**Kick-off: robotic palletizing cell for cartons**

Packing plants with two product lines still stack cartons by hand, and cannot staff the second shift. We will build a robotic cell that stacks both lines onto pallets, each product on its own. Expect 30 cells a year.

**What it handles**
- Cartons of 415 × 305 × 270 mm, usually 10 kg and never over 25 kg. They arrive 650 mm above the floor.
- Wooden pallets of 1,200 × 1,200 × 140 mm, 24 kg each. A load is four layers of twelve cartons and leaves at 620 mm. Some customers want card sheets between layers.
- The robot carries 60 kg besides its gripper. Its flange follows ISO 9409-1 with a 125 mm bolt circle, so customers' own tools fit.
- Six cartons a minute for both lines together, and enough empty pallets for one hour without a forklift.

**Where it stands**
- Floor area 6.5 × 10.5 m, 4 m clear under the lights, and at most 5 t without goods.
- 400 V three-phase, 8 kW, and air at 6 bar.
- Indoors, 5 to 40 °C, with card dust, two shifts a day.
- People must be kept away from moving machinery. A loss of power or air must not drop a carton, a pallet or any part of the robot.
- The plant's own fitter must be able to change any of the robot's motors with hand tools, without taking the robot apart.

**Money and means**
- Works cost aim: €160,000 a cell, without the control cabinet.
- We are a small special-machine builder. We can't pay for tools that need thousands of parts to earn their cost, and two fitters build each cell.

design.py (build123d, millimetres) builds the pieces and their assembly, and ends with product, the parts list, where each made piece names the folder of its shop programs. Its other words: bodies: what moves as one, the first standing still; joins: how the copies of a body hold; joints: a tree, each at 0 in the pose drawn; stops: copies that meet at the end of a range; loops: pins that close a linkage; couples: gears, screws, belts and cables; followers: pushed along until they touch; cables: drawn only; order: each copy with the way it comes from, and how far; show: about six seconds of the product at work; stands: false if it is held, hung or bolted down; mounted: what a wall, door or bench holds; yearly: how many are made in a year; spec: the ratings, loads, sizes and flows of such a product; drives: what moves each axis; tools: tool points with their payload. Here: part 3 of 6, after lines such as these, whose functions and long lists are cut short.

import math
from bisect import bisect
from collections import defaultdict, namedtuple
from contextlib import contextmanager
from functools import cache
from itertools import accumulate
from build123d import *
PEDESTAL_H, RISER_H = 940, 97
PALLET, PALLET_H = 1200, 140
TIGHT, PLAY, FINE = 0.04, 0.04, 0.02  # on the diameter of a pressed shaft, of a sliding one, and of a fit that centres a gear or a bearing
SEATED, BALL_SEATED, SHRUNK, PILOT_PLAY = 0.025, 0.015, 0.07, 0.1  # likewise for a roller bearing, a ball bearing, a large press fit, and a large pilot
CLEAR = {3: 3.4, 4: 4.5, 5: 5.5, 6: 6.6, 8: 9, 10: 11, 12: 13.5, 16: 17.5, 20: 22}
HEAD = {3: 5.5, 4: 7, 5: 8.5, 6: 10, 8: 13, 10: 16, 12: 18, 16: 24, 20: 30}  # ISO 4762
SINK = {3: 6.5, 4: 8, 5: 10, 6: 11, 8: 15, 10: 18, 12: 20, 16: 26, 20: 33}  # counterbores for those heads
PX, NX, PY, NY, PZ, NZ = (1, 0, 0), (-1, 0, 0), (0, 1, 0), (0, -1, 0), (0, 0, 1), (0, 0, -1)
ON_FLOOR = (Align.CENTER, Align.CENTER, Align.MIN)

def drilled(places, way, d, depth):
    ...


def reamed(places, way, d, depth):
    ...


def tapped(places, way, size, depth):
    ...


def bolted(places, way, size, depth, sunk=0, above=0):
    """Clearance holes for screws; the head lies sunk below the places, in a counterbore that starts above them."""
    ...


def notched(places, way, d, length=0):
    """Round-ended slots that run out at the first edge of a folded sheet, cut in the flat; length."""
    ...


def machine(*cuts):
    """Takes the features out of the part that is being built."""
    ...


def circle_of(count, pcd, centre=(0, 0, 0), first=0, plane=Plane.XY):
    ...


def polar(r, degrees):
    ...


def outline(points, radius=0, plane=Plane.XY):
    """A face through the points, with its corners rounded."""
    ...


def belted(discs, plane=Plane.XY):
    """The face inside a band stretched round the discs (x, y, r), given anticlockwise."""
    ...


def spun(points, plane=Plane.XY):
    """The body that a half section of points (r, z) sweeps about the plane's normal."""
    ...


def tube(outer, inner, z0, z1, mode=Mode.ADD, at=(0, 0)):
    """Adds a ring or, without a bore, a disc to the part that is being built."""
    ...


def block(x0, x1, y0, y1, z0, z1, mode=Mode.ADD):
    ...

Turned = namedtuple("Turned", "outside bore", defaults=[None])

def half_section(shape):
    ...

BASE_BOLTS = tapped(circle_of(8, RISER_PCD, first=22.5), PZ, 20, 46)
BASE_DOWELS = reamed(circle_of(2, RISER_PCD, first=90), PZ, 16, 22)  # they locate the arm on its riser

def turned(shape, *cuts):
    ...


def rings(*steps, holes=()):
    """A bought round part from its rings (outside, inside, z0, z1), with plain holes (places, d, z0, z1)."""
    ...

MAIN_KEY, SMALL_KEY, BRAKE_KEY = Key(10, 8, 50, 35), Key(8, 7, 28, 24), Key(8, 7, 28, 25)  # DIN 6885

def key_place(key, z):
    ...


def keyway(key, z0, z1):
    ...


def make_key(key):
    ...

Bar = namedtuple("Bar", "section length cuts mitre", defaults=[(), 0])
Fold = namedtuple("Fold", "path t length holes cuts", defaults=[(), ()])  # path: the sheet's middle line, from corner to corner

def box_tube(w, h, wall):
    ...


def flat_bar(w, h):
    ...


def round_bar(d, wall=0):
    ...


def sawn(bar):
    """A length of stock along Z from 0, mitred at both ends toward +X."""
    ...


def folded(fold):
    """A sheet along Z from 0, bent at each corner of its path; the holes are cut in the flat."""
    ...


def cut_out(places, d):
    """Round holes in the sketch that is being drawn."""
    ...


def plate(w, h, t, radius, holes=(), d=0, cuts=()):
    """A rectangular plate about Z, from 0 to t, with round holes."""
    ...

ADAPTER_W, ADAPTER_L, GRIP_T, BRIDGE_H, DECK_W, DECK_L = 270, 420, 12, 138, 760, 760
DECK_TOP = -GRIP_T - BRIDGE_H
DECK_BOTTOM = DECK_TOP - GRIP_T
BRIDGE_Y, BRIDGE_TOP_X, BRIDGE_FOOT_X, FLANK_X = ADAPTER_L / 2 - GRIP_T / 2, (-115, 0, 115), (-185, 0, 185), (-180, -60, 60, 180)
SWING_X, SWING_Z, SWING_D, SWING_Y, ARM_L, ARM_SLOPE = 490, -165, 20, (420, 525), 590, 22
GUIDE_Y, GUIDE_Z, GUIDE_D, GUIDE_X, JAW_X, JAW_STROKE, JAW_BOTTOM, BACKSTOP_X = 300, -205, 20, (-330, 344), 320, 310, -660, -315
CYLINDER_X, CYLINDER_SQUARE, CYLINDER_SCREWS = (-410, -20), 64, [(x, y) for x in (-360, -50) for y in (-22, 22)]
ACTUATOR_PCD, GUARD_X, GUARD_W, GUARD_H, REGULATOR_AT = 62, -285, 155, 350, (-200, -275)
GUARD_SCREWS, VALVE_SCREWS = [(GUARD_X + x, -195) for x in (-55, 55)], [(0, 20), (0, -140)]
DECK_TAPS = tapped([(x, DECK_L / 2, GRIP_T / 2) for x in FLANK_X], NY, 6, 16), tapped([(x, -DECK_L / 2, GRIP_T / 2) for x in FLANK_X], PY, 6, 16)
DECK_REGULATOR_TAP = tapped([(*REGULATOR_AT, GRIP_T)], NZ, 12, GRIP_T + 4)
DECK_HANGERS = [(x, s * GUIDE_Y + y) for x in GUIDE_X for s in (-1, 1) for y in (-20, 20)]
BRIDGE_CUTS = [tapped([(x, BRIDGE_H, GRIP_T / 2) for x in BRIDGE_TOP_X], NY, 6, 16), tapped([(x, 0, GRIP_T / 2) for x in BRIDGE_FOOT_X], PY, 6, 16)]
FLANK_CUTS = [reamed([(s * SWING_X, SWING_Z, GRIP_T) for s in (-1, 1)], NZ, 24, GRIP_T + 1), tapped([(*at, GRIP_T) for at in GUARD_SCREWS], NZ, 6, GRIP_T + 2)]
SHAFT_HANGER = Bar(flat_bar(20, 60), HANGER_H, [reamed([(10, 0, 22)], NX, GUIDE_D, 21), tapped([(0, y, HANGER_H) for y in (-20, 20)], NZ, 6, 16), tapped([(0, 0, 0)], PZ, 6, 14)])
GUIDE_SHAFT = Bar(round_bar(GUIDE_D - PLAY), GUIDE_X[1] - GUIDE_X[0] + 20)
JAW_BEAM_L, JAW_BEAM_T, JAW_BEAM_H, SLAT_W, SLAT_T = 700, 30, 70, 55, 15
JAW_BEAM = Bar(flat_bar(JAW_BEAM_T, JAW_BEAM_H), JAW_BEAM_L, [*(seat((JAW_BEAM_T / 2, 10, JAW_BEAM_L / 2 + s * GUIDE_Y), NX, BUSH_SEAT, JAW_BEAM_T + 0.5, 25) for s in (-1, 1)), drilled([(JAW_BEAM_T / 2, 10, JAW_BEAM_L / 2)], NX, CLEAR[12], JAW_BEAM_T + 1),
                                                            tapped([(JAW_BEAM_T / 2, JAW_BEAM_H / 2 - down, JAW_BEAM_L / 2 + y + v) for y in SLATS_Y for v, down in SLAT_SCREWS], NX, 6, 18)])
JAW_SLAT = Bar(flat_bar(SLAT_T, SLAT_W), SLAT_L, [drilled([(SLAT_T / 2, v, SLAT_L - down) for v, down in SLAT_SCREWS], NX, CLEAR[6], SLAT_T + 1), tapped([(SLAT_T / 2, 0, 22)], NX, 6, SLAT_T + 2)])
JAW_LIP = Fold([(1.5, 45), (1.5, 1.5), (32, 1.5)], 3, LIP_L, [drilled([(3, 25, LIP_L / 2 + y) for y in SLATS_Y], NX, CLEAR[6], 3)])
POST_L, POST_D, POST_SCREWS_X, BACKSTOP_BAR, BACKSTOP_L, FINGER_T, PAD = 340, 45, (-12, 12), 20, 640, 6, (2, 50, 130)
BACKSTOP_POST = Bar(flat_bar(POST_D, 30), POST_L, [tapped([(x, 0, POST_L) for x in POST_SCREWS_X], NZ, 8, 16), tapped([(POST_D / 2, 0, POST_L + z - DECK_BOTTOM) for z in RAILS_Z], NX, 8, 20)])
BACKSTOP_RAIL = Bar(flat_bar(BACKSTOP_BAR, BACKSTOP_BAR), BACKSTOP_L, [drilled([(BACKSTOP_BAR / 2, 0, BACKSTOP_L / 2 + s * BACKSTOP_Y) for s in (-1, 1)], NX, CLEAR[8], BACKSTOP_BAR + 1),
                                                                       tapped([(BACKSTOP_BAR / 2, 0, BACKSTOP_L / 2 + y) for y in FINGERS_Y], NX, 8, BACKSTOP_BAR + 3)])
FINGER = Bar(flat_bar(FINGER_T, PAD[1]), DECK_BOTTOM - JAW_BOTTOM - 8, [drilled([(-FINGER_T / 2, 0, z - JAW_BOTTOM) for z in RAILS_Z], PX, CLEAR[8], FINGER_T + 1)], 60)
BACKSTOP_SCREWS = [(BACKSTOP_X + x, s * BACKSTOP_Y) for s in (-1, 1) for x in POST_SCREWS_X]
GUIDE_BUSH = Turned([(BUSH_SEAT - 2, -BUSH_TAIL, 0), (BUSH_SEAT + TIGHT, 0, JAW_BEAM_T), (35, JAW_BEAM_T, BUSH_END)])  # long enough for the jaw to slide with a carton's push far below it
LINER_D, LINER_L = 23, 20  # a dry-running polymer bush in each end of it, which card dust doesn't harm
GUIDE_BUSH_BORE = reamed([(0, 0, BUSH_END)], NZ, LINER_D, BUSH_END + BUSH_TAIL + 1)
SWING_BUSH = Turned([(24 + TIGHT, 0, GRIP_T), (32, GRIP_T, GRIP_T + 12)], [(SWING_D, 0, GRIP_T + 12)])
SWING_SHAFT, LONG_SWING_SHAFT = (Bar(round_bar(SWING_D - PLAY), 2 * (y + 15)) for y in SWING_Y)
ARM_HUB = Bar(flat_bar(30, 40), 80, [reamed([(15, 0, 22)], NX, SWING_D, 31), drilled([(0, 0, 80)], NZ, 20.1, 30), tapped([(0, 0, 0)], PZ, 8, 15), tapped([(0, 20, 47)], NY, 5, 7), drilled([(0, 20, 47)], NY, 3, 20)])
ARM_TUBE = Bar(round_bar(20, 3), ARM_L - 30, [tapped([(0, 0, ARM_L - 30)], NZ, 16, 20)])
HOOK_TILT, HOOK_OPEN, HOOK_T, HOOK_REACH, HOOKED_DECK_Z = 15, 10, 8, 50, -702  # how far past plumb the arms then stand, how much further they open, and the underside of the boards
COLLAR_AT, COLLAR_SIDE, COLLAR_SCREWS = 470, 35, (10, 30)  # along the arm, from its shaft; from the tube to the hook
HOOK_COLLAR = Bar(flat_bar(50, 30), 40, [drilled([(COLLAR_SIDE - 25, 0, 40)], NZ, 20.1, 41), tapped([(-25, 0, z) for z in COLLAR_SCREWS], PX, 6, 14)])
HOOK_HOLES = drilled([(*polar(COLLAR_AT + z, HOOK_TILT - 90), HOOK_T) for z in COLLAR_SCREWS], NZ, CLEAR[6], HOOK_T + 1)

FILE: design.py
def make_bridge_cheek():
    with BuildPart() as cheek:
        with BuildSketch():
            add(outline([(-205, 0), (205, 0), (205, 42), (ADAPTER_W / 2, 42), (ADAPTER_W / 2, BRIDGE_H), (-ADAPTER_W / 2, BRIDGE_H), (-ADAPTER_W / 2, 42), (-205, 42)], 6))
            with Locations((0, 76)):
                RectangleRounded(180, 62, 10, mode=Mode.SUBTRACT)
        extrude(amount=GRIP_T)
        machine(*BRIDGE_CUTS)
    return cheek.part


DECK_HOLES = drilled([(*at, GRIP_T) for at in DECK_HANGERS + CYLINDER_SCREWS + [(x, s * BRIDGE_Y) for x in BRIDGE_FOOT_X for s in (-1, 1)]], NZ, CLEAR[6], GRIP_T + 1)
BACKSTOP_HOLES = drilled([(*at, GRIP_T) for at in BACKSTOP_SCREWS], NZ, CLEAR[8], GRIP_T + 1)


def make_gripper_deck():
    with BuildPart() as deck:
        with BuildSketch():
            RectangleRounded(DECK_W, DECK_L, 10)
            with Locations((-150, 110), (-150, -110)):
                RectangleRounded(240, 120, 20, mode=Mode.SUBTRACT)
            with Locations((170, 0)):
                RectangleRounded(320, 340, 20, mode=Mode.SUBTRACT)
            with Locations((100, -295), (100, 295)):
                RectangleRounded(420, 100, 20, mode=Mode.SUBTRACT)
        extrude(amount=GRIP_T)
        machine(*DECK_TAPS, DECK_REGULATOR_TAP, DECK_HOLES, BACKSTOP_HOLES)
    return deck.part


FLANK_HOLES = drilled([(x, DECK_TOP - GRIP_T / 2, GRIP_T) for x in FLANK_X] + [at for s in (-1, 1) for at in circle_of(4, ACTUATOR_PCD, (s * SWING_X, SWING_Z, GRIP_T), 45)], NZ, CLEAR[6], GRIP_T + 1)


def make_gripper_flank():
    """The open side frame of the deck, with an outrigger rising at each end."""
    half = [(330, DECK_TOP + 10), (500, -78), (545, -95), (535, -205), (455, -208), (425, -178), (345, -245)]
    with BuildPart() as flank:
        with BuildSketch():
            add(outline(half + [(-x, z) for x, z in half[::-1]], 10))
            with Locations(*[(x, -201) for x in (-135, 0, 135)]):
                RectangleRounded(115, 56, 8, mode=Mode.SUBTRACT)
        extrude(amount=GRIP_T)
        machine(*FLANK_CUTS, FLANK_HOLES)
    return flank.part


GUARD_HOLES = [(x - GUARD_X, z - DECK_TOP + GUARD_H / 2) for x, z in GUARD_SCREWS] + VALVE_SCREWS


def make_valve_plate():
    return plate(GUARD_W, GUARD_H, 5, 5, GUARD_HOLES, CLEAR[6])


def make_shaft_hanger():
    return sawn(SHAFT_HANGER)


def make_guide_shaft():
    return sawn(GUIDE_SHAFT)


def make_jaw_beam():
    return sawn(JAW_BEAM)


def make_jaw_slat():
    return sawn(JAW_SLAT)


def make_jaw_lip():
    return folded(JAW_LIP)


def make_backstop_post():
    return sawn(BACKSTOP_POST)


def make_backstop_rail():
    return sawn(BACKSTOP_RAIL)


def make_backstop_finger():
    return sawn(FINGER)


def make_grip_pad():
    with BuildPart() as pad:
        block(0, PAD[0], -PAD[1] / 2, PAD[1] / 2, 0, PAD[2])
    return pad.part


def make_guide_bush():
    return turned(GUIDE_BUSH, GUIDE_BUSH_BORE)


def make_guide_liner():
    return rings((LINER_D + 2 * TIGHT, GUIDE_D + FINE, 0, LINER_L))


def make_swing_bush():
    return turned(SWING_BUSH)


def make_swing_shaft():
    return sawn(SWING_SHAFT)


def make_long_swing_shaft():
    return sawn(LONG_SWING_SHAFT)


def make_arm_hub():
    return sawn(ARM_HUB)


def make_arm_tube():
    return sawn(ARM_TUBE)


def make_hook_collar():
    return sawn(HOOK_COLLAR)


def make_pallet_hook():
    """As it carries; the origin is its swing shaft, X points outward and Y up."""
    throat, toe, top = PALLET / 2 - SWING_X + 2, HOOKED_DECK_Z - SWING_Z, 20 - COLLAR_AT
    with BuildPart() as hook:
        with BuildSketch():
            add(outline([(throat, top), (throat, toe), (throat - HOOK_REACH, toe), (throat - HOOK_REACH, toe - 9), (throat, toe - 25), (throat + 34, toe - 25), (throat + 34, top - 35), (throat + 24, top)], 3))
        extrude(amount=HOOK_T)
        machine(HOOK_HOLES)
    return hook.part


def make_suction_cup():
    with BuildPart() as cup:
        revolve(outline([(3, -16), (8, -16), (8, 0), (11, 0), (11, 18), (26, 24), (20, 32), (34, 44), (34, 48), (16, 36), (3, 30)], plane=Plane.XZ), Axis.Z)
    return cup.part


def make_hose_fitting():
    return rings((5, 2.5, -5, 0), (10, 2.5, 0, 14))


CYLINDER_DROP = DECK_BOTTOM - GUIDE_Z


def make_clamp_cylinder():
    with BuildPart() as cylinder:
        block(*CYLINDER_X, -CYLINDER_SQUARE / 2, CYLINDER_SQUARE / 2, -CYLINDER_SQUARE / 2, CYLINDER_DROP)
        add(Solid.make_cylinder(10.03, CYLINDER_X[1] - CYLINDER_X[0] - 20, Plane((CYLINDER_X[1], 0, 0), z_dir=NX)), mode=Mode.SUBTRACT)
        add([Solid.make_cylinder(3, 14, Plane((*at, CYLINDER_DROP), z_dir=NZ)) for at in CYLINDER_SCREWS], mode=Mode.SUBTRACT)
    return cylinder.part


def make_clamp_rod():
    length = JAW_X - JAW_BEAM_T - CYLINDER_X[0] - 20 - JAW_STROKE
    return rings((20, 0, -length, 0), holes=[([(0, 0)], 12, -24, 0)])


def swing_actuator(square, length, bore, pcd, screw):
    with BuildPart() as actuator:
        with BuildSketch():
            RectangleRounded(square, square, 8)
            Circle(bore / 2 + 0.03, mode=Mode.SUBTRACT)
        extrude(amount=length)
        add([Solid.make_cylinder(screw / 2, 16, Plane(at)) for at in circle_of(4, pcd, first=45)], mode=Mode.SUBTRACT)
    return actuator.part


def make_swing_actuator():
    return swing_actuator(72, 85, 32, ACTUATOR_PCD, 6)


def make_swing_hub():
    return rings((32, SWING_D - PLAY - TIGHT, 1, 95))


def make_valve_terminal():
    with BuildPart() as valves:
        block(-50, 50, -160, 40, 0, 45)
        add([Solid.make_cylinder(7, 38, Plane((50, y, 25), z_dir=PX)) for y in (-130, -60, 10)])
        add(Solid.make_cylinder(7.5, 16, Plane((0, 40, 22), z_dir=PY)))  # its M12 plug
        add([Solid.make_cylinder(3, 14, Plane((*at, 0))) for at in VALVE_SCREWS], mode=Mode.SUBTRACT)
    return valves.part


def make_regulator():
    with BuildPart() as regulator:
        tube(12, 0, -GRIP_T, 0)
        tube(30, 0, 0, 25)
        with Locations((0, 0, 25)):
            Box(60, 60, 60, align=ON_FLOOR)
        fillet(regulator.edges().filter_by(GeomType.LINE).filter_by(lambda edge: edge.length > 50), 10)
    return regulator.part


# ================================================================ pedestal
TOP_W, TOP_CORNER, TOP_T, TOP_BORE, RISER_D, RISER_BORE = 800, 100, 60, 330, 480, 360
TOP_Z = PEDESTAL_H - TOP_T
LEG_W, LEG_T, SOLE_T, SOLE_W, SOLE_R = 150, 8, 20, 260, 515
LEG_OUTSIDE = [(582, SOLE_T), (582, 660), (490, TOP_Z)]  # radius and height of a leg's two edges

LEG_INSIDE = [(444, SOLE_T), (444, 600), (400, 740), (300, TOP_Z)]
ANCHORS = [(x, y) for x in (-100, 100) for y in (-100, 100)]
RISER_HOLES, TOP_HOLES = (drilled([(x, y, t) for x, y, _ in BASE_BOLTS.places], NZ, CLEAR[20], t + 1) for t in (RISER_H, TOP_T))
RISER_DOWELS = reamed([(x, y, RISER_H) for x, y, _ in BASE_DOWELS.places], NZ, BASE_DOWELS.d, 22)
TOP_LIFTING = tapped([(*polar(r, turn + k * 90), TOP_T) for k in range(4) for r, turn in ((455, 38), (455, 52), (320, 35), (320, 55))], NZ, 16, 30)  # four in each corner
LEG_SKINS = [Fold([(r - side * 10, z) for r, z in edge[:-1]] + [tuple(Vector(edge[-1][0] - side * 10, TOP_Z) * 0.97 + Vector(edge[-2][0] - side * 10, edge[-2][1]) * 0.03)[:2]], LEG_T, LEG_W - 2 * LEG_T) for edge, side in ((LEG_OUTSIDE, 1), (LEG_INSIDE, -1))]


def make_pedestal_top():
    with BuildPart() as top:
        with BuildSketch() as shape:
            Rectangle(TOP_W, TOP_W)
            chamfer(shape.vertices(), TOP_CORNER)
            Circle(TOP_BORE / 2, mode=Mode.SUBTRACT)
        extrude(amount=TOP_T)
        machine(TOP_HOLES, TOP_LIFTING)
    return top.part


def make_riser():
    with BuildPart() as riser:
        tube(RISER_D, RISER_BORE, 0, RISER_H)
        machine(RISER_HOLES, RISER_DOWELS)
    return riser.part


def make_leg_side():
    with BuildPart() as side:
        with BuildSketch() as shape:
            add(outline(LEG_OUTSIDE + LEG_INSIDE[::-1]))
            fillet(shape.vertices().filter_by_position(Axis.Y, 100, TOP_Z - 10), 60)
        extrude(amount=LEG_T)
    return side.part


def make_leg_outer_skin():
    return folded(LEG_SKINS[0])


def make_leg_inner_skin():
    return folded(LEG_SKINS[1])


def make_pedestal_sole():
    return plate(SOLE_W, SOLE_W, SOLE_T, 15, ANCHORS, 22)


# ================================================================ fence
POST, POST_H, POST_FOOT_T, BAY, NARROW_BAY, FRAME, PANEL_GAP, PANEL_Z, PANEL_H = 50, 1700, 12, 1650, 1136, 40, 105, 70, 1530
LUGS_Z, LUG_L, LUG_H, LUG_T, WIRE_D, MESH = (210, 835, 1460), 115, 45, 6, 6, 104
FENCE_X, FENCE_Y, GATE_Y, CORNER_X, MIDDLE_X = 2950, -2610, -2515, -1535, 852
FENCE_POST = Bar(box_tube(POST, POST, 3), POST_H - POST_FOOT_T - 4)
STILE_L = PANEL_H - FRAME
PANEL_STILE = Bar(box_tube(FRAME, FRAME, 2), STILE_L, [drilled([(0, s * FRAME / 2, z - PANEL_Z - FRAME / 2) for z in LUGS_Z], (0, -s, 0), d, 6) for s, d in ((1, CLEAR[6]), (-1, SINK[6]))], 45)
WIDE_RAIL, NARROW_RAIL = (Bar(box_tube(FRAME, FRAME, 2), bay - 2 * PANEL_GAP - FRAME, (), 45) for bay in (BAY, NARROW_BAY))
LUG_HOLE_X = PANEL_GAP + FRAME / 2 - POST / 2 - LUG_L / 2
LUG_TAP = tapped([(LUG_HOLE_X, 0, LUG_T)], NZ, 6, LUG_T + 2)
SLANT = (BAY - POST + 2 * ((POST / 2 - 6) * math.sqrt(2) + 6)) / math.sqrt(2)  # the diagonal bay meets its posts' rounded corners
FENCE_RUNS = [[(FENCE_X, FENCE_Y + k * BAY) for k in range(4)], [(MIDDLE_X, GATE_Y), (MIDDLE_X + NARROW_BAY, GATE_Y)],
              [(CORNER_X + BAY, GATE_Y), (CORNER_X, GATE_Y), (CORNER_X, GATE_Y + BAY), (CORNER_X - SLANT, GATE_Y + BAY + SLANT), (CORNER_X - SLANT, GATE_Y + 2 * BAY + SLANT)]]
# A light curtain watches each opening of the fence; sender and receiver each swivel between two lugs. Stop buttons stand on the same lugs
CURTAIN_W, CURTAIN_Z, CURTAIN_H, SHORT_CURTAIN_H, CURTAIN_TAP, STOP_BUTTON_Z = 30, 245, 1350, 600, 12, 1200  # the lowest beam may lie at 300 at most
LUG_OUT = {"Curtain lug": 25, "Mast curtain lug": 25, "Long curtain lug": 115}  # from the face that carries a lug to its screw; the long one clears the corners of the turning load


def make_fence_post():
    return sawn(FENCE_POST)


def make_post_foot():
    return plate(160, 90, POST_FOOT_T, 8, [(-58, 0), (58, 0)], 14)


def make_tube_plug(bar):
    w, h, wall = (bar.section[size] for size in ("w", "h", "wall"))
    with BuildPart() as plug:
        with BuildSketch():
            RectangleRounded(w, h, 2 * wall)
        extrude(amount=4)
        fillet(plug.faces().sort_by(Axis.Z)[-1].edges(), 3)
        with BuildSketch():
            RectangleRounded(w - 2 * wall, h - 2 * wall, wall)
        extrude(amount=-16)
    return plug.part


def make_fence_lug():
    return plate(LUG_L, LUG_H, LUG_T, 2, cuts=[LUG_TAP])


def make_curtain_lug(out):
    with BuildPart() as lug:
        with BuildSketch():
            RectangleRounded(out + 18, 36, 2, align=(Align.MIN, Align.CENTER))
            cut_out([(out, 0)], CLEAR[6])
        extrude(amount=LUG_T)
    return lug.part


def make_light_curtain(height=CURTAIN_H):
    """It looks along X, through a window in its front."""
    with BuildPart() as curtain:
        with BuildSketch():
            RectangleRounded(CURTAIN_W, CURTAIN_W, 8)
        extrude(amount=height)
        block(CURTAIN_W / 2 - 1, CURTAIN_W, -6, 6, 15, height - 15, Mode.SUBTRACT)
        for z in (0, height - CURTAIN_TAP):
            tube(6, 0, z, z + CURTAIN_TAP, Mode.SUBTRACT)
    return curtain.part


def make_stop_button():
    with BuildPart() as button:
        with BuildSketch():
            RectangleRounded(46, 66, 5)
        extrude(amount=66)
        add(spun([(0, 0), (14, 0), (14, 12), (20, 14), (20, 22), (12, 27), (0, 28)], Plane((23, 0, 33), z_dir=PX)))
        tube(6, 0, 0, CURTAIN_TAP, Mode.SUBTRACT)
    return button.part


def make_panel_stile():
    return sawn(PANEL_STILE)


def make_wide_panel_rail():
    return sawn(WIDE_RAIL)


def make_narrow_panel_rail():
    return sawn(NARROW_RAIL)


def make_mesh(rail):
    """Welded mesh, cut to the clear size of a frame; its round wires are drawn square."""
    w, h = rail.length - FRAME, STILE_L - FRAME
    across, up = round(w / MESH), round(h / MESH)
    with BuildPart() as mesh:
        with BuildSketch():
            with GridLocations(w / across, 0, across - 1, 1):
                Rectangle(WIRE_D, h)
            with GridLocations(0, h / up, 1, up - 1):
                Rectangle(w, WIRE_D)
        extrude(amount=WIRE_D / 2, both=True)
    return mesh.part


# ================================================================ roller conveyors; X across from the middle, Y along
INFEED_X, INFEED_Y, INFEED_L, RAIL_W, RAIL_H, RAIL_Z, RAIL_IN = (480, 2362), -5240, 4600, 30, 110, 535, 277
ROLLER_D, ROLLER_PITCH, ROLLERS, ROLLER_Z, AXLE_D, AXLE_IN = 50, 94, 49, 625, 12, 12
ROLLERS_Y = [(INFEED_L - (ROLLERS - 1) * ROLLER_PITCH) / 2 + k * ROLLER_PITCH for k in range(ROLLERS)]
STANDS_Y, GUIDE_POSTS_Y, STRIPES_Z, DRIVE_Y = (275, 2300, 4325), (185, 1595, 3005, 4415), (22, 68), 1950
STAND_SCREW_Y, STRAP_SCREW_Y = 62, 95
# The drive: an 08B chain slides along a guide and meets a sprocket on each roller from below. Heights count from the rail's underside, radii are pitch radii.
ROLLER_SPROCKET_R, BIG_SPROCKET_R, IDLER_R, DRIVE_R, DRIVE_Z = 22.5, 34.5, 28.5, 38.5, -135  # 11, 17, 14 and 19 teeth
LINK_H, LINK_W, LINK_WEB, LINK_GAP, WHEEL_W, CHAIN_IN = 12, 17, 1, 4, 7, 20  # CHAIN_IN: from the rail to the chain's middle
PITCH_LINE = ROLLER_Z - RAIL_Z - ROLLER_SPROCKET_R
IDLER_Z, SNUB_Z, RETURN_Z = PITCH_LINE - IDLER_R, PITCH_LINE - 3 * IDLER_R, PITCH_LINE - 2 * IDLER_R
SNUB_Y, TAKE_UP, ENTRY = 67, (42, 77), 32  # the slots in which the two snub idlers tighten the chain, and the legs by which they go in under the strap
SLIDE_W, SLIDE_H, GUARD_T = 38, 16, 2
SLIDE_FLOAT = 12  # the chain guide is fixed by one round hole near its middle; on its other screws it slides so far either way in slots, as it grows with warmth
SLIDE_Z = PITCH_LINE - (LINK_H + SLIDE_H) / 2
Live = namedtuple("Live", "length rail_h roller_d roller_z rollers drive_y idler_y screws guards")


def guard_lengths(kind, joints, pitch, inset, drive_y):
    """A guard comes off in lengths, one of them over the drive, each held by three screws between the rollers. Gives the screws' places, and each length's piece, start and end."""
    spans = list(zip(joints, joints[1:]))
    return [y for a, b in spans for y in (a + inset, a + round((b - a) / pitch) // 2 * pitch, b - inset)], [(f"{kind} drive guard" if a < drive_y < b else f"{kind} guard", a, b) for a, b in spans]


INFEED = Live(INFEED_L, RAIL_H, ROLLER_D, ROLLER_Z - RAIL_Z, ROLLERS_Y, DRIVE_Y, 91, *guard_lengths("Infeed", [ROLLERS_Y[0] + (k - 0.5) * ROLLER_PITCH for k in (0, 12, 25, 37, ROLLERS)], ROLLER_PITCH, 2 * ROLLER_PITCH, DRIVE_Y))
CAP_PEGS_Z, PEG_D, PEG_L = (45, 100), 6, 10
EYES_Y = (3845, 4480)


def t_slot(z):
    return [(15, z - 5), (12.5, z - 5), (12.5, z - 9), (6, z - 9), (6, z + 9), (12.5, z + 9), (12.5, z + 5), (15, z + 5)]


RAIL_SECTION = {"type": "polygon", "outline": [(-15, 0), (15, 0), *t_slot(STRIPES_Z[0]), *t_slot(STRIPES_Z[1]), (15, RAIL_H), (-15, RAIL_H)], "holes": [[(-11, 22), (2, 22), (2, 27), (-11, 27)], [(-11, 63), (2, 63), (2, 80), (-11, 80)]]}


def infeed_rail(driven):
    cuts = [drilled([(-15, ROLLER_Z - RAIL_Z, y) for y in ROLLERS_Y], PX, AXLE_D, AXLE_IN + 1), tapped([(0, RAIL_H, y) for y in GUIDE_POSTS_Y], NY, 8, 14),
            tapped([(-2, 0, y + s * STAND_SCREW_Y) for y in STANDS_Y for s in (-1, 1)] + [(-2, 0, INFEED_L - DRIVE_Y + s * STRAP_SCREW_Y) for s in (-1, 1) if driven], PY, 8, 14)]
    cuts += [drilled([(0, z, end) for z in CAP_PEGS_Z], way, PEG_D, PEG_L + 2) for end, way in ((0, PZ), (INFEED_L, NZ))]
    if not driven:
        cuts += [tapped([(0, RAIL_H, y) for y in EYES_Y], NY, 8, 14)]
    else:
        cuts += [tapped([(-15, IDLER_Z, y) for y in (INFEED.idler_y, INFEED_L - INFEED.idler_y)], PX, 10, 17), tapped([(-15, SLIDE_Z, INFEED_L - y) for y in INFEED.screws], PX, 6, 15)]
    return Bar(RAIL_SECTION, INFEED_L, cuts)


def chain_guard(live, start, end):
    """A trough under the chain, which ends below the rollers and draws out sideways, past the chain at the drive. X points out of the conveyor, Z against the flow"""
    wall = -SLIDE_W - GUARD_T / 2
    holes = [drilled([(wall - GUARD_T / 2, SLIDE_Z, end - y) for y in live.screws if start < y < end], PX, CLEAR[6], GUARD_T)]
    if start < live.drive_y < end:
        holes.append(notched([(-CHAIN_IN, 0, end - live.drive_y)], PY, LINK_W + 4, 2 * (TAKE_UP[1] + IDLER_R + LINK_H)))
    return Fold([(-0.5, GUARD_T / 2), (wall, GUARD_T / 2), (wall, live.roller_z - live.roller_d / 2 - 2)], GUARD_T, end - start, holes)


def lid_path(live):
    wall = -SLIDE_W - 1.5 * GUARD_T
    return [(wall, SLIDE_Z - 10), (wall, live.roller_z + live.roller_d / 2 + 12), (0, live.rail_h + GUARD_T)]


def guard_lid(live, start, end):
    """With trough and rail it shuts in the chain and every sprocket. It stands over the rollers, with 2 to spare, and over the screws in slots that are open below: with the screws
    slackened it lifts off, and a roller can be taken out"""
    wall = lambda z, places: [(-SLIDE_W - 2 * GUARD_T, z, end - y) for y in places if start < y < end]
    return Fold(lid_path(live), GUARD_T, end - start, [notched(wall(live.roller_z, live.rollers), PX, live.roller_d + 4), notched(wall(SLIDE_Z, live.screws), PX, CLEAR[6])])


PLAIN_RAIL, DRIVE_RAIL = infeed_rail(False), infeed_rail(True)
INFEED_GUARD, INFEED_DRIVE_GUARD = (chain_guard(INFEED, *span) for _, *span in INFEED.guards[:2])
INFEED_LID, INFEED_DRIVE_LID = (guard_lid(INFEED, *span) for _, *span in INFEED.guards[:2])
SIDE_GUIDE_X, SIDE_GUIDE_Z, GUIDE_ROD_D = 216, 696, 10
SIDE_GUIDE = Bar(flat_bar(12, 35), INFEED_L - 22, [tapped([(-6, 0, y - 11) for y in GUIDE_POSTS_Y], PX, 6, 14)], 60)
GUIDE_POST_D, GUIDE_POST_H = 18, 72
GUIDE_POST = Turned([(8, -12, -2), (6.2, -2, 0), (GUIDE_POST_D, 0, GUIDE_POST_H)])
# A rod floats along the conveyor in its post's slot, which takes up the pitch errors of rail and side guide; the knob clamps it on the slot's flat floor
ROD_SLOT_Z, ROD_SLOT_W, ROD_FLOAT = SIDE_GUIDE_Z - RAIL_Z - RAIL_H, GUIDE_ROD_D + 0.2, 1.5
GUIDE_POST_CUTS = [tapped([(0, 0, GUIDE_POST_H)], NZ, 6, 19)]
GUIDE_ROD = Turned([(6, -10, -2), (4.6, -2, 0), (GUIDE_ROD_D, 0, 130)])  # long enough to close the lane to a carton's width
CAP_T_STAND, HEAD_T, HEAD_H, UPPER_Z, UPPER_L, LOWER_L, STAND_FOOT_T, CHANNEL_T = 6, 4, 116, 130, 375, 210, 6, 3
STAND_X, HEAD_SCREWS_Z, SLEEVE_SCREWS_Z, BRACE_Z = RAIL_IN + RAIL_W - HEAD_T, (442, 482), (180,), 355  # STAND_X: the outer face of the upper leg


def leg_channel(half, length, holes=()):
    """A channel with its web's outer face on x = 0, and a row of adjusting holes in each flange."""
    rows = [drilled([(-24, s * half, z) for z in range(25, length - 15, 40)], (0, -s, 0), 10, CHANNEL_T) for s in (-1, 1)]
    web, flange = -CHANNEL_T / 2, half - CHANNEL_T / 2
    return Fold([(-38, -flange), (web, -flange), (web, flange), (-38, flange)], CHANNEL_T, length, [*rows, *holes])


UPPER_LEG = leg_channel(43, UPPER_L, [drilled([(0, 0, z - UPPER_Z) for z in HEAD_SCREWS_Z + SLEEVE_SCREWS_Z], NX, CLEAR[6], CHANNEL_T)])
LOWER_LEG = leg_channel(47, LOWER_L, [drilled([(0, 0, z - STAND_FOOT_T) for z in SLEEVE_SCREWS_Z], NX, CLEAR[6], CHANNEL_T)])
STAND_BRACE = leg_channel(30, 2 * (STAND_X - CHANNEL_T))
STAND_CAP_HOLES = [(-2, s * STAND_SCREW_Y) for s in (-1, 1)]
BOX_L, BOX_DROP, BOX_IN, BOX_TOP_IN, BRACKET_T, STRAP_H, GEARMOTOR_PCD = 270, 235, 44, 92, 4, 16, 85  # the drive box, from the rail's inner lower edge
STRAP_L = BOX_L - 2 * BRACKET_T
DRIVE_STRAP = Bar(flat_bar(RAIL_W - 2, STRAP_H), STRAP_L, [drilled([(-1, STRAP_H / 2, STRAP_L / 2 + s * STRAP_SCREW_Y) for s in (-1, 1)], NY, CLEAR[8], STRAP_H + 1), tapped([(RAIL_W / 2 - 1, 0, STRAP_L / 2 + s * 60) for s in (-1, 1)], NX, 5, 12)])
DRIVE_COVER = Fold([(RAIL_W - 1, 0), (RAIL_W - 1, -BOX_DROP - 3), (-BOX_IN, -BOX_DROP - 3)], 2, BOX_L, [drilled([(RAIL_W, -STRAP_H / 2, BOX_L / 2 + s * 60) for s in (-1, 1)], NX, CLEAR[5], 2)])


def make_plain_rail():
    return sawn(PLAIN_RAIL)


def make_drive_rail():
    return sawn(DRIVE_RAIL)


def make_slot_strip():
    half = [(16.5, 8), (15, 8), (15, 5), (12.5, 5), (12.5, 5.4), (10.5, 4.6), (10.5, 4.1), (15, 4.1)]
    with BuildPart() as strip:
        extrude(outline(half + [(x, -y) for x, y in half[::-1]]), INFEED_L)
    return strip.part


def make_rail_cap():
    with BuildPart() as cap:
        block(-RAIL_W / 2, RAIL_W / 2, 0, RAIL_H, -4, 0)
        fillet(cap.faces().sort_by(Axis.Z)[0].edges(), 3)
        for z in CAP_PEGS_Z:
            tube(PEG_D + TIGHT, 0, 0, PEG_L, at=(0, z))
    return cap.part


def make_infeed_guard():
    return folded(INFEED_GUARD)


def make_infeed_drive_guard():
    return folded(INFEED_DRIVE_GUARD)


def make_infeed_guard_lid():
    return folded(INFEED_LID)


def make_infeed_drive_guard_lid():
    return folded(INFEED_DRIVE_LID)


def guard_end(live):
    """Welded into the trough, it shuts an end of the guard up to the lid."""
    (_, top), (_, eave) = lid_path(live)[1:]
    with BuildPart() as end:
        extrude(outline([(-0.5, GUARD_T), (-SLIDE_W, GUARD_T), (-SLIDE_W, top - 3), (-0.5, eave - 1.5)], 2.5), GUARD_T)
    return end.part


def make_infeed_guard_end():
    return guard_end(INFEED)


def make_chain_guide(live):
    end, fixed = live.idler_y + IDLER_R + LINK_H, min(live.screws, key=lambda y: abs(y - live.length / 2))
    with BuildPart() as guide:
        block(-SLIDE_W, 0, -SLIDE_H / 2, SLIDE_H / 2, end, live.length - end)
        machine(drilled([(0, 0, live.length - fixed)], NX, CLEAR[6], SLIDE_W + 1))
        with BuildSketch(Plane.YZ):
            with Locations(*[(0, live.length - y) for y in live.screws if y != fixed]):
                SlotCenterToCenter(2 * SLIDE_FLOAT, CLEAR[6], rotation=90)
        extrude(amount=-SLIDE_W, mode=Mode.SUBTRACT)
    return guide.part


def make_wear_pad():
    with BuildPart() as pad:
        Box(100, RETURN_Z - LINK_H / 2 - GUARD_T, 25, align=(Align.CENTER, Align.MIN, Align.CENTER))
    return pad.part


def make_side_guide():
    return sawn(SIDE_GUIDE)


def make_guide_post():
    with BuildPart() as post:
        revolve(half_section(GUIDE_POST), Axis.Z)
        with BuildSketch(Plane.YZ):
            with Locations((0, ROD_SLOT_Z)):
                SlotCenterToCenter(2 * ROD_FLOAT, ROD_SLOT_W)
        extrude(amount=GUIDE_POST_D, both=True, mode=Mode.SUBTRACT)
        machine(*GUIDE_POST_CUTS)
    return post.part


def make_guide_rod():
    return turned(GUIDE_ROD)


KNOB_STUD = 24


def make_star_knob():
    with BuildPart() as knob:
        tube(6, 0, -KNOB_STUD, 0)
        tube(14, 0, 0, 10)
        tube(30, 0, 10, 20)
        with Locations((0, 0, 10)), PolarLocations(14, 5):
            Cylinder(6, 10, align=ON_FLOOR)
    return knob.part


def make_photocell():
    with BuildPart() as cell:
        tube(8, 0, -10, 0)
        block(-14, 14, -10, 10, 0, 30)
        add(Solid.make_cylinder(6, 2, Plane((14, 0, 20), z_dir=PX)))
    return cell.part


def make_upper_leg():
    return folded(UPPER_LEG)


def make_lower_leg():
    return folded(LOWER_LEG)


def make_stand_brace():
    return folded(STAND_BRACE)


def make_stand_foot():
    return plate(46, 165, STAND_FOOT_T, 5, [(0, -66), (0, 66)], 14)


def make_stand_head():
    with BuildPart() as head:
        with BuildSketch():
            add(outline([(-76, 0), (-76, -62), (-40, -HEAD_H), (40, -HEAD_H), (76, -62), (76, 0)], 3))
            cut_out([(0, z - RAIL_Z + CAP_T_STAND) for z in HEAD_SCREWS_Z], CLEAR[6])
        extrude(amount=HEAD_T)
    return head.part


def make_stand_cap():
    return plate(RAIL_W + 6, 160, CAP_T_STAND, 3, STAND_CAP_HOLES, CLEAR[8])


def make_drive_bracket():
    with BuildPart() as bracket:
        with BuildSketch():
            with Locations((0, -BOX_DROP / 2)):
                Rectangle(STRAP_L, BOX_DROP)
            cut_out([(0, DRIVE_Z)], 40)
            cut_out(circle_of(4, GEARMOTOR_PCD, (0, DRIVE_Z, 0), 45), CLEAR[6])
            with Locations(*[(s * sum(TAKE_UP) / 2, SNUB_Z) for s in (-1, 1)]):
                SlotCenterToCenter(TAKE_UP[1] - TAKE_UP[0], 10.5, mode=Mode.SUBTRACT)
            with Locations(*[(s * TAKE_UP[1], SNUB_Z - ENTRY / 2) for s in (-1, 1)]):
                SlotCenterToCenter(ENTRY, 10.5, rotation=90, mode=Mode.SUBTRACT)
        extrude(amount=BRACKET_T)
    return bracket.part


def make_drive_cheek():
    with BuildPart() as cheek:
        extrude(outline([(RAIL_W - 2, -6), (-BOX_IN, -6), (-BOX_IN, 0), (-BOX_TOP_IN, 0), (-BOX_IN - 4, -BOX_DROP), (RAIL_W - 2, -BOX_DROP)], 2), BRACKET_T)
    return cheek.part


def make_drive_strap():
    return sawn(DRIVE_STRAP)


def make_drive_cover():
    return folded(DRIVE_COVER)


def make_roller_axle(d, half):
    return rings((d - 0.2, 0, -half - AXLE_IN, half + AXLE_IN), (d, 0, -half, half), (d + 5, 0, -half, 2 - half), (d + 5, 0, half - 2, half))


def make_roller_shell(d, axle, half, sprocket_r):
    """Its sprocket is at the +Z end; the sprockets of this drive are drawn as discs that reach the chain's rollers"""
    bore, rim, (z0, z1) = axle / 2 + 0.03, sprocket_r - LINK_WEB / 2, (half - CHAIN_IN + s * WHEEL_W / 2 for s in (-1, 1))
    neck, shoulder = sprocket_r - LINK_H / 2 - 3, half - SLIDE_W + 4
    with BuildPart() as shell:
        revolve(outline([(bore, 2.1 - half), (d / 2, 5 - half), (d / 2, shoulder), (neck, shoulder), (neck, z0), (rim, z0), (rim, z1), (neck, z1), (neck, half - 2.1), (bore, half - 2.1),
                         (bore, shoulder - 15), (d / 2 - 2, shoulder - 15), (d / 2 - 2, 20 - half), (bore, 20 - half)], plane=Plane.XZ), Axis.Z)
    return shell.part


IDLER_L, IDLER_STUD, OUTPUT_KEY, OUTPUT_L, OUTPUT_KEY_Z = 34, 16, BRAKE_KEY, 50, 34


def make_idler_stud():
    return rings((10, 0, -IDLER_STUD, 0), (18, 0, 0, 10), (12, 0, 10, IDLER_L - 4), (18, 0, IDLER_L - 4, IDLER_L))


def make_idler_wheel():
    return rings((30, 12.06, 10.1, IDLER_L - 4.1), (2 * IDLER_R - LINK_WEB, 29, CHAIN_IN - WHEEL_W / 2, CHAIN_IN + WHEEL_W / 2))


def make_roller_gearmotor():
    with BuildPart() as motor:
        block(-50, 50, -50, 50, -110, 0)
        tube(125, 0, -330, -110)
        block(-40, 40, -100, -55, -260, -170)  # terminal box
        add([Solid.make_cylinder(3, 14, Plane(at, z_dir=NZ)) for at in circle_of(4, GEARMOTOR_PCD, first=45)], mode=Mode.SUBTRACT)
        tube(OUTPUT_KEY.shaft + 0.06, 0, -50, 0, Mode.SUBTRACT)
    return motor.part


def make_gearmotor_shaft():
    with BuildPart() as shaft:
        tube(OUTPUT_KEY.shaft, 0, -49.9, OUTPUT_L)
        add(key_place(OUTPUT_KEY, OUTPUT_KEY_Z) * make_key(OUTPUT_KEY))
    return shaft.part


SPROCKET_SET_SCREW = tapped([(25, 0, 42)], NX, 6, 10)


def make_drive_sprocket():
    face = BOX_IN - CHAIN_IN - WHEEL_W / 2
    with BuildPart() as sprocket:
        tube(2 * DRIVE_R - LINK_WEB, OUTPUT_KEY.shaft + FINE, face, face + WHEEL_W)
        tube(50, OUTPUT_KEY.shaft + FINE, face, OUTPUT_L)
        keyway(OUTPUT_KEY, 0, OUTPUT_L)
        machine(SPROCKET_SET_SCREW)
    return sprocket.part


def band(wheels, t, width):
    """A closed chain of thickness t round wheels (x, y, r), anticlockwise; a wheel on its outside has a negative r."""
    def loop(out):
        discs = [(x, y, r + out if r > 0 else r - t + out) for x, y, r in wheels]
        return belted(discs)
    with BuildPart() as chain:
        extrude(loop(t).cut(loop(0)), width, dir=PZ)
    return chain.part


def make_roller_chain(live):
    """Its links are drawn as two side bands and a web on the pitch line, with only the gaps that a roller's tooth stands in"""
    wheels = [(live.idler_y, IDLER_Z, IDLER_R), (live.drive_y - SNUB_Y, SNUB_Z, -IDLER_R), (live.drive_y, DRIVE_Z, DRIVE_R), (live.drive_y + SNUB_Y, SNUB_Z, -IDLER_R), (live.length - live.idler_y, IDLER_Z, IDLER_R)]
    strand = lambda t, width, z: band([(x, y, math.copysign(abs(r) - t / 2, r)) for x, y, r in wheels], t, width).moved(Pos(0, 0, z))
    side = (LINK_W - WHEEL_W) / 2 - 0.3
    with BuildPart() as chain:
        add([strand(LINK_WEB, LINK_W, 0), strand(LINK_H, side, 0), strand(LINK_H, side, LINK_W - side)])
        with Locations(*[(y, PITCH_LINE, LINK_W / 2) for y in live.rollers[1:-1]]):
            Box(LINK_GAP, LINK_H, WHEEL_W - 2, mode=Mode.SUBTRACT)
    return chain.part


# ================================================================ pallet conveyors
LINES_X, PLACES_Y, LEG, LEG_X, LEG_Y, LEG_Z, PLUG_T, TABLE_H, TIE_Z = (145, 1940), (1531, 3200), 80, 545, 580, 100, 20, 440, 190
CHAIN_X, CHAIN_TOP, CHAIN_T, CHAIN_W, SPROCKET_R, SPROCKET_Y, CHAIN_SHAFT_D, SIDE_T, FLANGE_SCREW = 430, 620, 14, 22, 57, 690, 30, 10, 58.25
SPROCKET_TEETH, TOOTH_H, TOOTH_W = 21, 7, 11
CHAIN_SHAFT_Z, SIDE_X = CHAIN_TOP - CHAIN_T - SPROCKET_R, CHAIN_X + 20
YELLOW_X, YELLOW_Z, YELLOW_H, YELLOW_L, YELLOW_SCREWS_Z, GEARBOX_SCREWS = 645, 570, 135, 1520, (365, 410), (-40, 40)
PALLET_LEG = Bar(box_tube(LEG, LEG, 8), TABLE_H - LEG_Z, [tapped([(LEG / 2, 0, z - LEG_Z) for z in YELLOW_SCREWS_Z], NX, 8, 11)])
CROSS_L = 2 * LEG_X - LEG
WELD_BUSH = {6: (20, 12), 8: (14, 16), 10: (20, 20)}  # thread: outside and length; it gives a thin tube a full thread


def bushed(places, way, size):
    """Holes for threaded weld bushes."""
    return drilled(places, way, WELD_BUSH[size][0], WELD_BUSH[size][1] + 1)._replace(more=size)


CROSS_TUBE = Bar(box_tube(LEG, LEG, 4), CROSS_L)
EYE_X = 380
STOP_X, STOP_W, STOP_H, STOP_T, STOP_HEAD_H = 350, 100, 440, 20, 74  # two stops end each line: each stands beside a chain, and its head reaches over it, across a runner and its stringer
MOTOR_TUBE = CROSS_TUBE._replace(cuts=[bushed([(0, LEG / 2, CROSS_L / 2 + x) for x in GEARBOX_SCREWS], NY, 8), bushed([(-LEG / 2, 0, CROSS_L / 2 + EYE_X)], PX, 8)])
BEAM_L, CHAIN_RAIL_T, CHAIN_RAIL_SCREWS = 2 * (SPROCKET_Y - 95), 12, (-520, 0, 520)  # the loaded strand slides on a plastic rail that can be changed
CHAIN_BEAM = Bar(box_tube(40, 80, 3), BEAM_L, [bushed([(0, 40, BEAM_L / 2 + y) for y in CHAIN_RAIL_SCREWS], NY, 6)])
CHAIN_RAIL_BOLTS = bolted([(0, CHAIN_RAIL_T, BEAM_L / 2 + y) for y in CHAIN_RAIL_SCREWS], NY, 6, CHAIN_RAIL_T + 1, sunk=7)
TAIL_TRAVEL, BACKING_T, HOUSING_END, JACK_Y, JACK_OUT, JACK_T = 10, 8, FLANGE_SCREW + 12.5, -600, 8, 12  # a screw pushes each tail bearing along its slots, either way by TAIL_TRAVEL
BACKING_TAPS, JACK_TAP = tapped([(s * FLANGE_SCREW, 0, BACKING_T) for s in (-1, 1)], NZ, 10, BACKING_T + 3), tapped([(JACK_OUT - 16, 0, JACK_T)], NZ, 8, JACK_T + 3)
CHAIN_SHAFT = Bar(round_bar(CHAIN_SHAFT_D), 2 * (SIDE_X + SIDE_T + 44))
PLUG_TAP = tapped([(0, 0, PLUG_T)], NZ, 16, PLUG_T + 4)
CHAIN_SIDE_TAPS = tapped([(SPROCKET_Y + y, CHAIN_SHAFT_Z, SIDE_T) for y in (-FLANGE_SCREW, FLANGE_SCREW)], NZ, 10, SIDE_T + 3)
YELLOW_GUIDE = Fold([(YELLOW_X + 2, YELLOW_Z + YELLOW_H), (YELLOW_X + 2, YELLOW_Z + 2), (YELLOW_X + 55, YELLOW_Z + 2)], 4, YELLOW_L)
GUIDE_BRACKET = Fold([(LEG_X + LEG / 2 + 2.5, 340), (LEG_X + LEG / 2 + 2.5, YELLOW_Z - 2.5), (YELLOW_X + 45, YELLOW_Z - 2.5)], 5, 55, [drilled([(LEG_X + LEG / 2 + 5, z, 27.5) for z in YELLOW_SCREWS_Z], NX, CLEAR[8], 5)])


def make_pallet_leg():
    return sawn(PALLET_LEG)


def make_cross_tube():
    return sawn(CROSS_TUBE)


def make_motor_tube():
    return sawn(MOTOR_TUBE)


def make_weld_bush(size):
    outside, length = WELD_BUSH[size]
    return rings((outside, size, 0, length))


def make_leg_plug():
    return plate(LEG + 6, LEG + 6, PLUG_T, 8, cuts=[PLUG_TAP])


def make_levelling_foot():
    with BuildPart() as foot:
        with BuildSketch():
            RectangleRounded(100, 100, 10)
            cut_out([(-34, -34), (34, 34)], 13)
        extrude(amount=6)
        add(spun([(0, 6), (28, 6), (12, 24), (8, 24), (8, LEG_Z + 30), (0, LEG_Z + 30)]))
        with BuildSketch(Plane.XY.offset(LEG_Z - PLUG_T)):
            RegularPolygon(HEAD[16] / 2, 6, major_radius=False)  # its lock nut
        extrude(amount=-13)
    return foot.part


def make_chain_side():
    with BuildPart() as side:
        with BuildSketch():
            add(outline([(-650, TABLE_H), (650, TABLE_H), (780, 490), (780, CHAIN_TOP - 8), (-780, CHAIN_TOP - 8), (-780, 490)], 30))
            cut_out([(SPROCKET_Y, CHAIN_SHAFT_Z)], 44)
            for y, d in ((-FLANGE_SCREW, CLEAR[10]), (0, 36), (FLANGE_SCREW, CLEAR[10])):
                with Locations((y - SPROCKET_Y, CHAIN_SHAFT_Z)):
                    SlotCenterToCenter(2 * TAIL_TRAVEL, d, mode=Mode.SUBTRACT)
        extrude(amount=SIDE_T)
        machine(CHAIN_SIDE_TAPS)
    return side.part


def make_chain_beam():
    return sawn(CHAIN_BEAM)


def make_chain_rail():
    with BuildPart() as rail:
        block(-15, 15, 0, CHAIN_RAIL_T, 0, BEAM_L)
        machine(CHAIN_RAIL_BOLTS)
    return rail.part


def make_backing_plate():
    return plate(145, 60, BACKING_T, 8, [(0, 0)], 36, [BACKING_TAPS])


def make_jack_lug():
    return plate(32, 40, JACK_T, 2, cuts=[JACK_TAP])


def make_pallet_stop():
    tip, under = CHAIN_X + 70 - STOP_X, STOP_H - STOP_HEAD_H
    with BuildPart() as stop:
        with BuildSketch():
            add(outline([(-STOP_W / 2, 0), (STOP_W / 2, 0), (STOP_W / 2, under), (tip, under), (tip, STOP_H), (-STOP_W / 2, STOP_H)], 8))
        extrude(amount=STOP_T)
    return stop.part


def make_chain_shaft():
    return sawn(CHAIN_SHAFT)


def make_yellow_guide():
    return folded(YELLOW_GUIDE)


def make_guide_bracket():
    return folded(GUIDE_BRACKET)


def make_sprocket():
    with BuildPart() as sprocket:
        tube(2 * (SPROCKET_R + TOOTH_H), CHAIN_SHAFT_D - TIGHT, -TOOTH_W / 2, TOOTH_W / 2)
        with PolarLocations(SPROCKET_R + TOOTH_H - 1, SPROCKET_TEETH):
            Cylinder(6.2, TOOTH_W, mode=Mode.SUBTRACT)
        tube(60, CHAIN_SHAFT_D - TIGHT, TOOTH_W / 2, 40)
    return sprocket.part


def make_chain():
    """Its links are drawn as one band, with a groove for the teeth"""
    with BuildPart() as chain:
        add(band([(s * SPROCKET_Y, 0, SPROCKET_R) for s in (-1, 1)], CHAIN_T, CHAIN_W))
        extrude(belted([(s * SPROCKET_Y, 0, SPROCKET_R + TOOTH_H) for s in (-1, 1)], Plane.XY.offset(CHAIN_W / 2)), TOOTH_W / 2 + 0.05, both=True, mode=Mode.SUBTRACT)
    return chain.part


def make_flange_housing():
    with BuildPart() as housing:
        extrude(belted([(-FLANGE_SCREW, 0, 12.5), (0, 0, 41.5), (FLANGE_SCREW, 0, 12.5), (0, 0, 41.5)]), 13)
        tube(76, 0, 0, 32.5)
        tube(46.06, 0, 0, 32.5, Mode.SUBTRACT)
        machine(drilled([(x, 0, 13) for x in (-FLANGE_SCREW, FLANGE_SCREW)], NZ, 11.5, 14))
    return housing.part


def make_flange_insert():
    return rings((46, CHAIN_SHAFT_D - SEATED, 4, 42))


def make_chain_gearmotor():
    """A worm gearmotor on the shaft, which runs along Z; its torque foot lies on the cross tube."""
    foot_y, reach = TABLE_H - CHAIN_SHAFT_Z, LEG_Y - SPROCKET_Y
    with BuildPart() as motor:
        block(-60, 60, foot_y + 8, 55, -55, 55)
        block(reach - 25, 0, foot_y, foot_y + 8, -55, 55)
        add(Solid.make_cylinder(62, 240, Plane((0, -44, -55), z_dir=NZ)).moved(Pos(95, 0, 0)))
        block(40, 150, foot_y + 8, 10, -55, 55)
        tube(46.06, 0, -55, 55, Mode.SUBTRACT)
        machine(drilled([(reach, foot_y + 8, z) for z in GEARBOX_SCREWS], NY, CLEAR[8], 9))
    return motor.part


def make_hollow_shaft():
    return rings((46, CHAIN_SHAFT_D - TIGHT, -60, 60))


# ---------------------------------------------------------------- pallet turner under the working place of the far line
# That pallet's middle is 2470 from axis 1, and the arm reaches 2350 at the top layer. The turner lifts the pallet over the side guides and gives it a quarter turn, so that each
# quarter is filled on the arm's side. Rows are laid from the middle outward, and a middle carton while its row faces -x: no place then asks more than 2267, where the gripper
# rises 156 straight up from the top layer, and its fingers, which stand 145 deep, come clear.
Lift = namedtuple("Lift", "bore rod stroke top sole body head guide guides screw screws")
TURNER = Lift(200, 80, 125, 470, 190, (130, 170), 440, 40, 135, 12, [(x, y) for x in (-150, 150) for y in (-130, 130)])
SLEW_FLANGE_T, SLEW_H, PLATFORM_W, PLATFORM_T = 15, 110, 790, 20
PLATFORM_HOLES = drilled(circle_of(4, 260, (0, 0, PLATFORM_T), 45), NZ, CLEAR[12], PLATFORM_T + 1)  # their screws' heads stand between a pallet's runners


def make_lift_cylinder(lift):
    with BuildPart() as cylinder:
        block(-lift.sole, lift.sole, -lift.sole, lift.sole, 0, 16)
        block(-lift.body[0], lift.body[0], -lift.body[1], lift.body[1], 16, lift.top - 22)
        for s in (-1, 1):
            tube(lift.guide + 0.06, 0, 18, lift.top, Mode.SUBTRACT, (0, s * lift.guides))
        tube(lift.rod + 0.06, 0, 30, lift.top, Mode.SUBTRACT)
        tube(lift.bore + 0.06, 0, 30, 60 + lift.stroke, Mode.SUBTRACT)
        machine(drilled([(x * (lift.sole - 20), y * (lift.sole - 20), 16) for x in (-1, 1) for y in (-1, 1)], NZ, 14, 17))
    return cylinder.part


def make_lift_rod(lift):
    under = lift.top - 20
    return rings((lift.bore, 0, 30, 60), (lift.rod, 0, 60, under), *((lift.guide, 0, 20, under, Mode.ADD, (0, s * lift.guides)) for s in (-1, 1)), (lift.head, 0, under, lift.top), holes=[(lift.screws, lift.screw, under, lift.top)])


def make_slewing_housing():
    with BuildPart() as housing:
        block(-170, 170, -150, 150, 0, SLEW_FLANGE_T)
        tube(310, 0, 0, SLEW_H - 20)
        block(140, 270, -100, 100, 0, SLEW_H - 10)  # the worm, and its motor
        add(Solid.make_cylinder(50, 380, Plane((225, -100, 50), z_dir=NY)))
        tube(229.06, 0, 20, SLEW_H, Mode.SUBTRACT)
        tube(302, 0, SLEW_H - 20, SLEW_H, Mode.SUBTRACT)
        machine(drilled([(*at, SLEW_FLANGE_T) for at in TURNER.screws], NZ, CLEAR[12], SLEW_FLANGE_T + 1))
    return housing.part


def make_slewing_ring():
    return rings((229, 145, 20.05, SLEW_H), (300, 145, SLEW_H - 19.9, SLEW_H), holes=[(PLATFORM_HOLES.places, 12, SLEW_H - 19, SLEW_H)])


def make_turning_platform():
    return plate(PLATFORM_W, PLATFORM_W, PLATFORM_T, 20, [(x, y) for x in (-225, 225) for y in (-225, 225)], 200, [PLATFORM_HOLES])


# ================================================================ empty-pallet conveyor and magazine; X from its middle, Y as in the cell
MAGAZINE_X, RUN_Y, RUN_L, RUN_IN, RUN_RAIL_W, RUN_RAIL_H = -1680, 650, 3500, 680, 40, 130
BIG_ROLLER_D, BIG_PITCH, BIG_ROLLERS, BIG_TOP, BIG_AXLE_D = 76, 175, 20, 640, 20
BIG_ROLLERS_Y = [(RUN_L - (BIG_ROLLERS - 1) * BIG_PITCH) / 2 + k * BIG_PITCH for k in range(BIG_ROLLERS)]
RUN_RAIL_Z, RUN_LEGS_Y, RUN_CAP_T, RUN_DRIVE_Y = BIG_TOP - BIG_ROLLER_D / 2 - BIG_SPROCKET_R - PITCH_LINE, (165, 1450, 3335), 8, 1000
RUN = Live(RUN_L, RUN_RAIL_H, BIG_ROLLER_D, BIG_SPROCKET_R + PITCH_LINE, BIG_ROLLERS_Y, RUN_DRIVE_Y, 175, *guard_lengths("Run", [k * BIG_PITCH for k in (0, 8, 14, BIG_ROLLERS)], BIG_PITCH, 325, RUN_DRIVE_Y))
RUN_EYES_Y = (250, 2690)  #: a pallet stands at the stop; a pallet lies under the stack


def run_rail(driven):
    cuts = [drilled([(-RUN_RAIL_W / 2, RUN.roller_z - RUN_RAIL_H / 2, y) for y in BIG_ROLLERS_Y], PX, BIG_AXLE_D, 8),
            bushed([(0, -RUN_RAIL_H / 2, (RUN_L - y if driven else y) + s * STAND_SCREW_Y) for y in RUN_LEGS_Y for s in (-1, 1)], PY, 8)]
    if driven:
        cuts += [bushed([(RAIL_W / 2 - 2 - RUN_RAIL_W / 2, -RUN_RAIL_H / 2, RUN_L - RUN.drive_y + s * STRAP_SCREW_Y) for s in (-1, 1)], PY, 8),
                 bushed([(-RUN_RAIL_W / 2, IDLER_Z - RUN_RAIL_H / 2, y) for y in (RUN.idler_y, RUN_L - RUN.idler_y)], PX, 10),
                 bushed([(-RUN_RAIL_W / 2, SLIDE_Z - RUN_RAIL_H / 2, RUN_L - y) for y in RUN.screws], PX, 6)]
    else:
        cuts += [bushed([(0, RUN_RAIL_H / 2, y) for y in RUN_EYES_Y], NY, 8)]
    return Bar(box_tube(RUN_RAIL_W, RUN_RAIL_H, 4), RUN_L, cuts)


PLAIN_RUN_RAIL, DRIVE_RUN_RAIL = run_rail(False), run_rail(True)
RUN_DRIVE_GUARD, RUN_GUARD = (chain_guard(RUN, *span) for _, *span in RUN.guards[:2])
RUN_DRIVE_LID, RUN_LID = (guard_lid(RUN, *span) for _, *span in RUN.guards[:2])
RUN_LEG_X = RUN_IN + RUN_RAIL_W / 2

RUN_LEG, RUN_TIE = Bar(box_tube(LEG, LEG, 4), RUN_RAIL_Z - RUN_CAP_T - LEG_Z), Bar(box_tube(LEG, LEG, 4), 2 * RUN_LEG_X - LEG)
MAST_Y, MAST_X, MAST_H, MAST_SOLE_T, MAST_RAILS_Z, COLUMN_W, COLUMN_L, REAR_POST_Y, REAR_POST_L, REAR_POST_H, PANEL_T = 2250, 805, 1980, 10, (880, 1360, 1450, 1935), 145, 520, 3950, 200, 1900, 4
MAST_STILE, MAST_RAIL = Bar(box_tube(80, 50, 3), MAST_H - MAST_SOLE_T), Bar(box_tube(90, 50, 3), 2 * (MAST_X - 80))
STACK_Y, STACK_BOTTOM, STACK, FLAP_X, FLAP_Z, FLAP_SHAFT_D, FLAP_T, FLAP_PCD = 3445, 800, 10, 690, 720, 30, 12, 102
FLAP_Y0, LIFT_Y, BLADE_H = MAST_Y + COLUMN_L, RUN_Y + BIG_ROLLERS_Y[15] + BIG_PITCH / 2, 288
LIFT = Lift(100, 50, 210, 330, 110, (70, 100), 180, 20, 76, 10, [(x, y) for x in (-55, 55) for y in (-55, 55)])


def white_column(length, height, head_holes):
    a, b = PANEL_T / 2, length - PANEL_T / 2
    holes = head_holes + [(y, z) for y in (50, length - 50)[: 1 + (length > 300)] for z in (250, 370)]
    return Fold([(0, a), (COLUMN_W - a, a), (COLUMN_W - a, b), (0, b)], PANEL_T, height - MAST_SOLE_T, [drilled([(COLUMN_W, y, z) for y, z in holes], NX, 14, PANEL_T)])


MAST_COLUMN = white_column(COLUMN_L, MAST_H, [(y, MAST_H - down) for inset in (40, 145) for y in (inset, COLUMN_L - inset) for down in (80, 190)])
REAR_POST = white_column(REAR_POST_L, REAR_POST_H, [(50, REAR_POST_H - down) for down in (260, 380)])
MAST_HOOD = Fold([(0, MAST_H + 1.5), (COLUMN_L + 4.5, MAST_H + 1.5), (COLUMN_L + 4.5, STACK_BOTTOM + 100)], 3, 2 * (MAST_X + COLUMN_W))
STACK_PLAY, HOOD_BACK = 12, MAST_Y + COLUMN_L + 6  # a flared sheet at each side centres the stack over the fingers
STACK_GUIDE = Fold([(MAST_X + 55, 960), (PALLET / 2 + STACK_PLAY + 1.5, 960), (PALLET / 2 + STACK_PLAY + 1.5, 1200), (690, 1330)], 3, REAR_POST_Y - HOOD_BACK)
FLAP_SHAFT = Bar(round_bar(FLAP_SHAFT_D), REAR_POST_Y - FLAP_Y0 + 190)
NOTCH_Y, NOTCH_H = 265, 100  # the notches in a pallet's outer stringers, in which the fingers carry the stack
FINGER_TOP = STACK_BOTTOM + NOTCH_H - FLAP_Z
FLAP_LUG_CUTS = [tapped([(0, y, 12) for y in (-FLANGE_SCREW, FLANGE_SCREW)], NZ, 10, 15)]


def make_plain_run_rail():
    return sawn(PLAIN_RUN_RAIL)


def make_drive_run_rail():
    return sawn(DRIVE_RUN_RAIL)


def make_run_guard():
    return folded(RUN_GUARD)


def make_run_drive_guard():
    return folded(RUN_DRIVE_GUARD)


def make_run_guard_lid():
    return folded(RUN_LID)


def make_run_drive_guard_lid():
    return folded(RUN_DRIVE_LID)


def make_run_guard_end():
    return guard_end(RUN)


def make_run_leg():
    return sawn(RUN_LEG)


def make_run_tie():
    return sawn(RUN_TIE)


def make_run_leg_cap():
    return plate(LEG + 6, 160, RUN_CAP_T, 8, [(0, s * STAND_SCREW_Y) for s in (-1, 1)], CLEAR[8])


def make_mast_stile():
    return sawn(MAST_STILE)


def make_mast_rail():
    return sawn(MAST_RAIL)


def make_mast_guard():
    with BuildPart() as guard:
        with BuildSketch():
            Rectangle(2 * MAST_X - 100, MAST_RAILS_Z[-1] - MAST_RAILS_Z[0])
            with Locations((0, -290), (0, 285)), GridLocations(140, 120, 10, 3):
                Circle(12, mode=Mode.SUBTRACT)
        extrude(amount=2)
    return guard.part
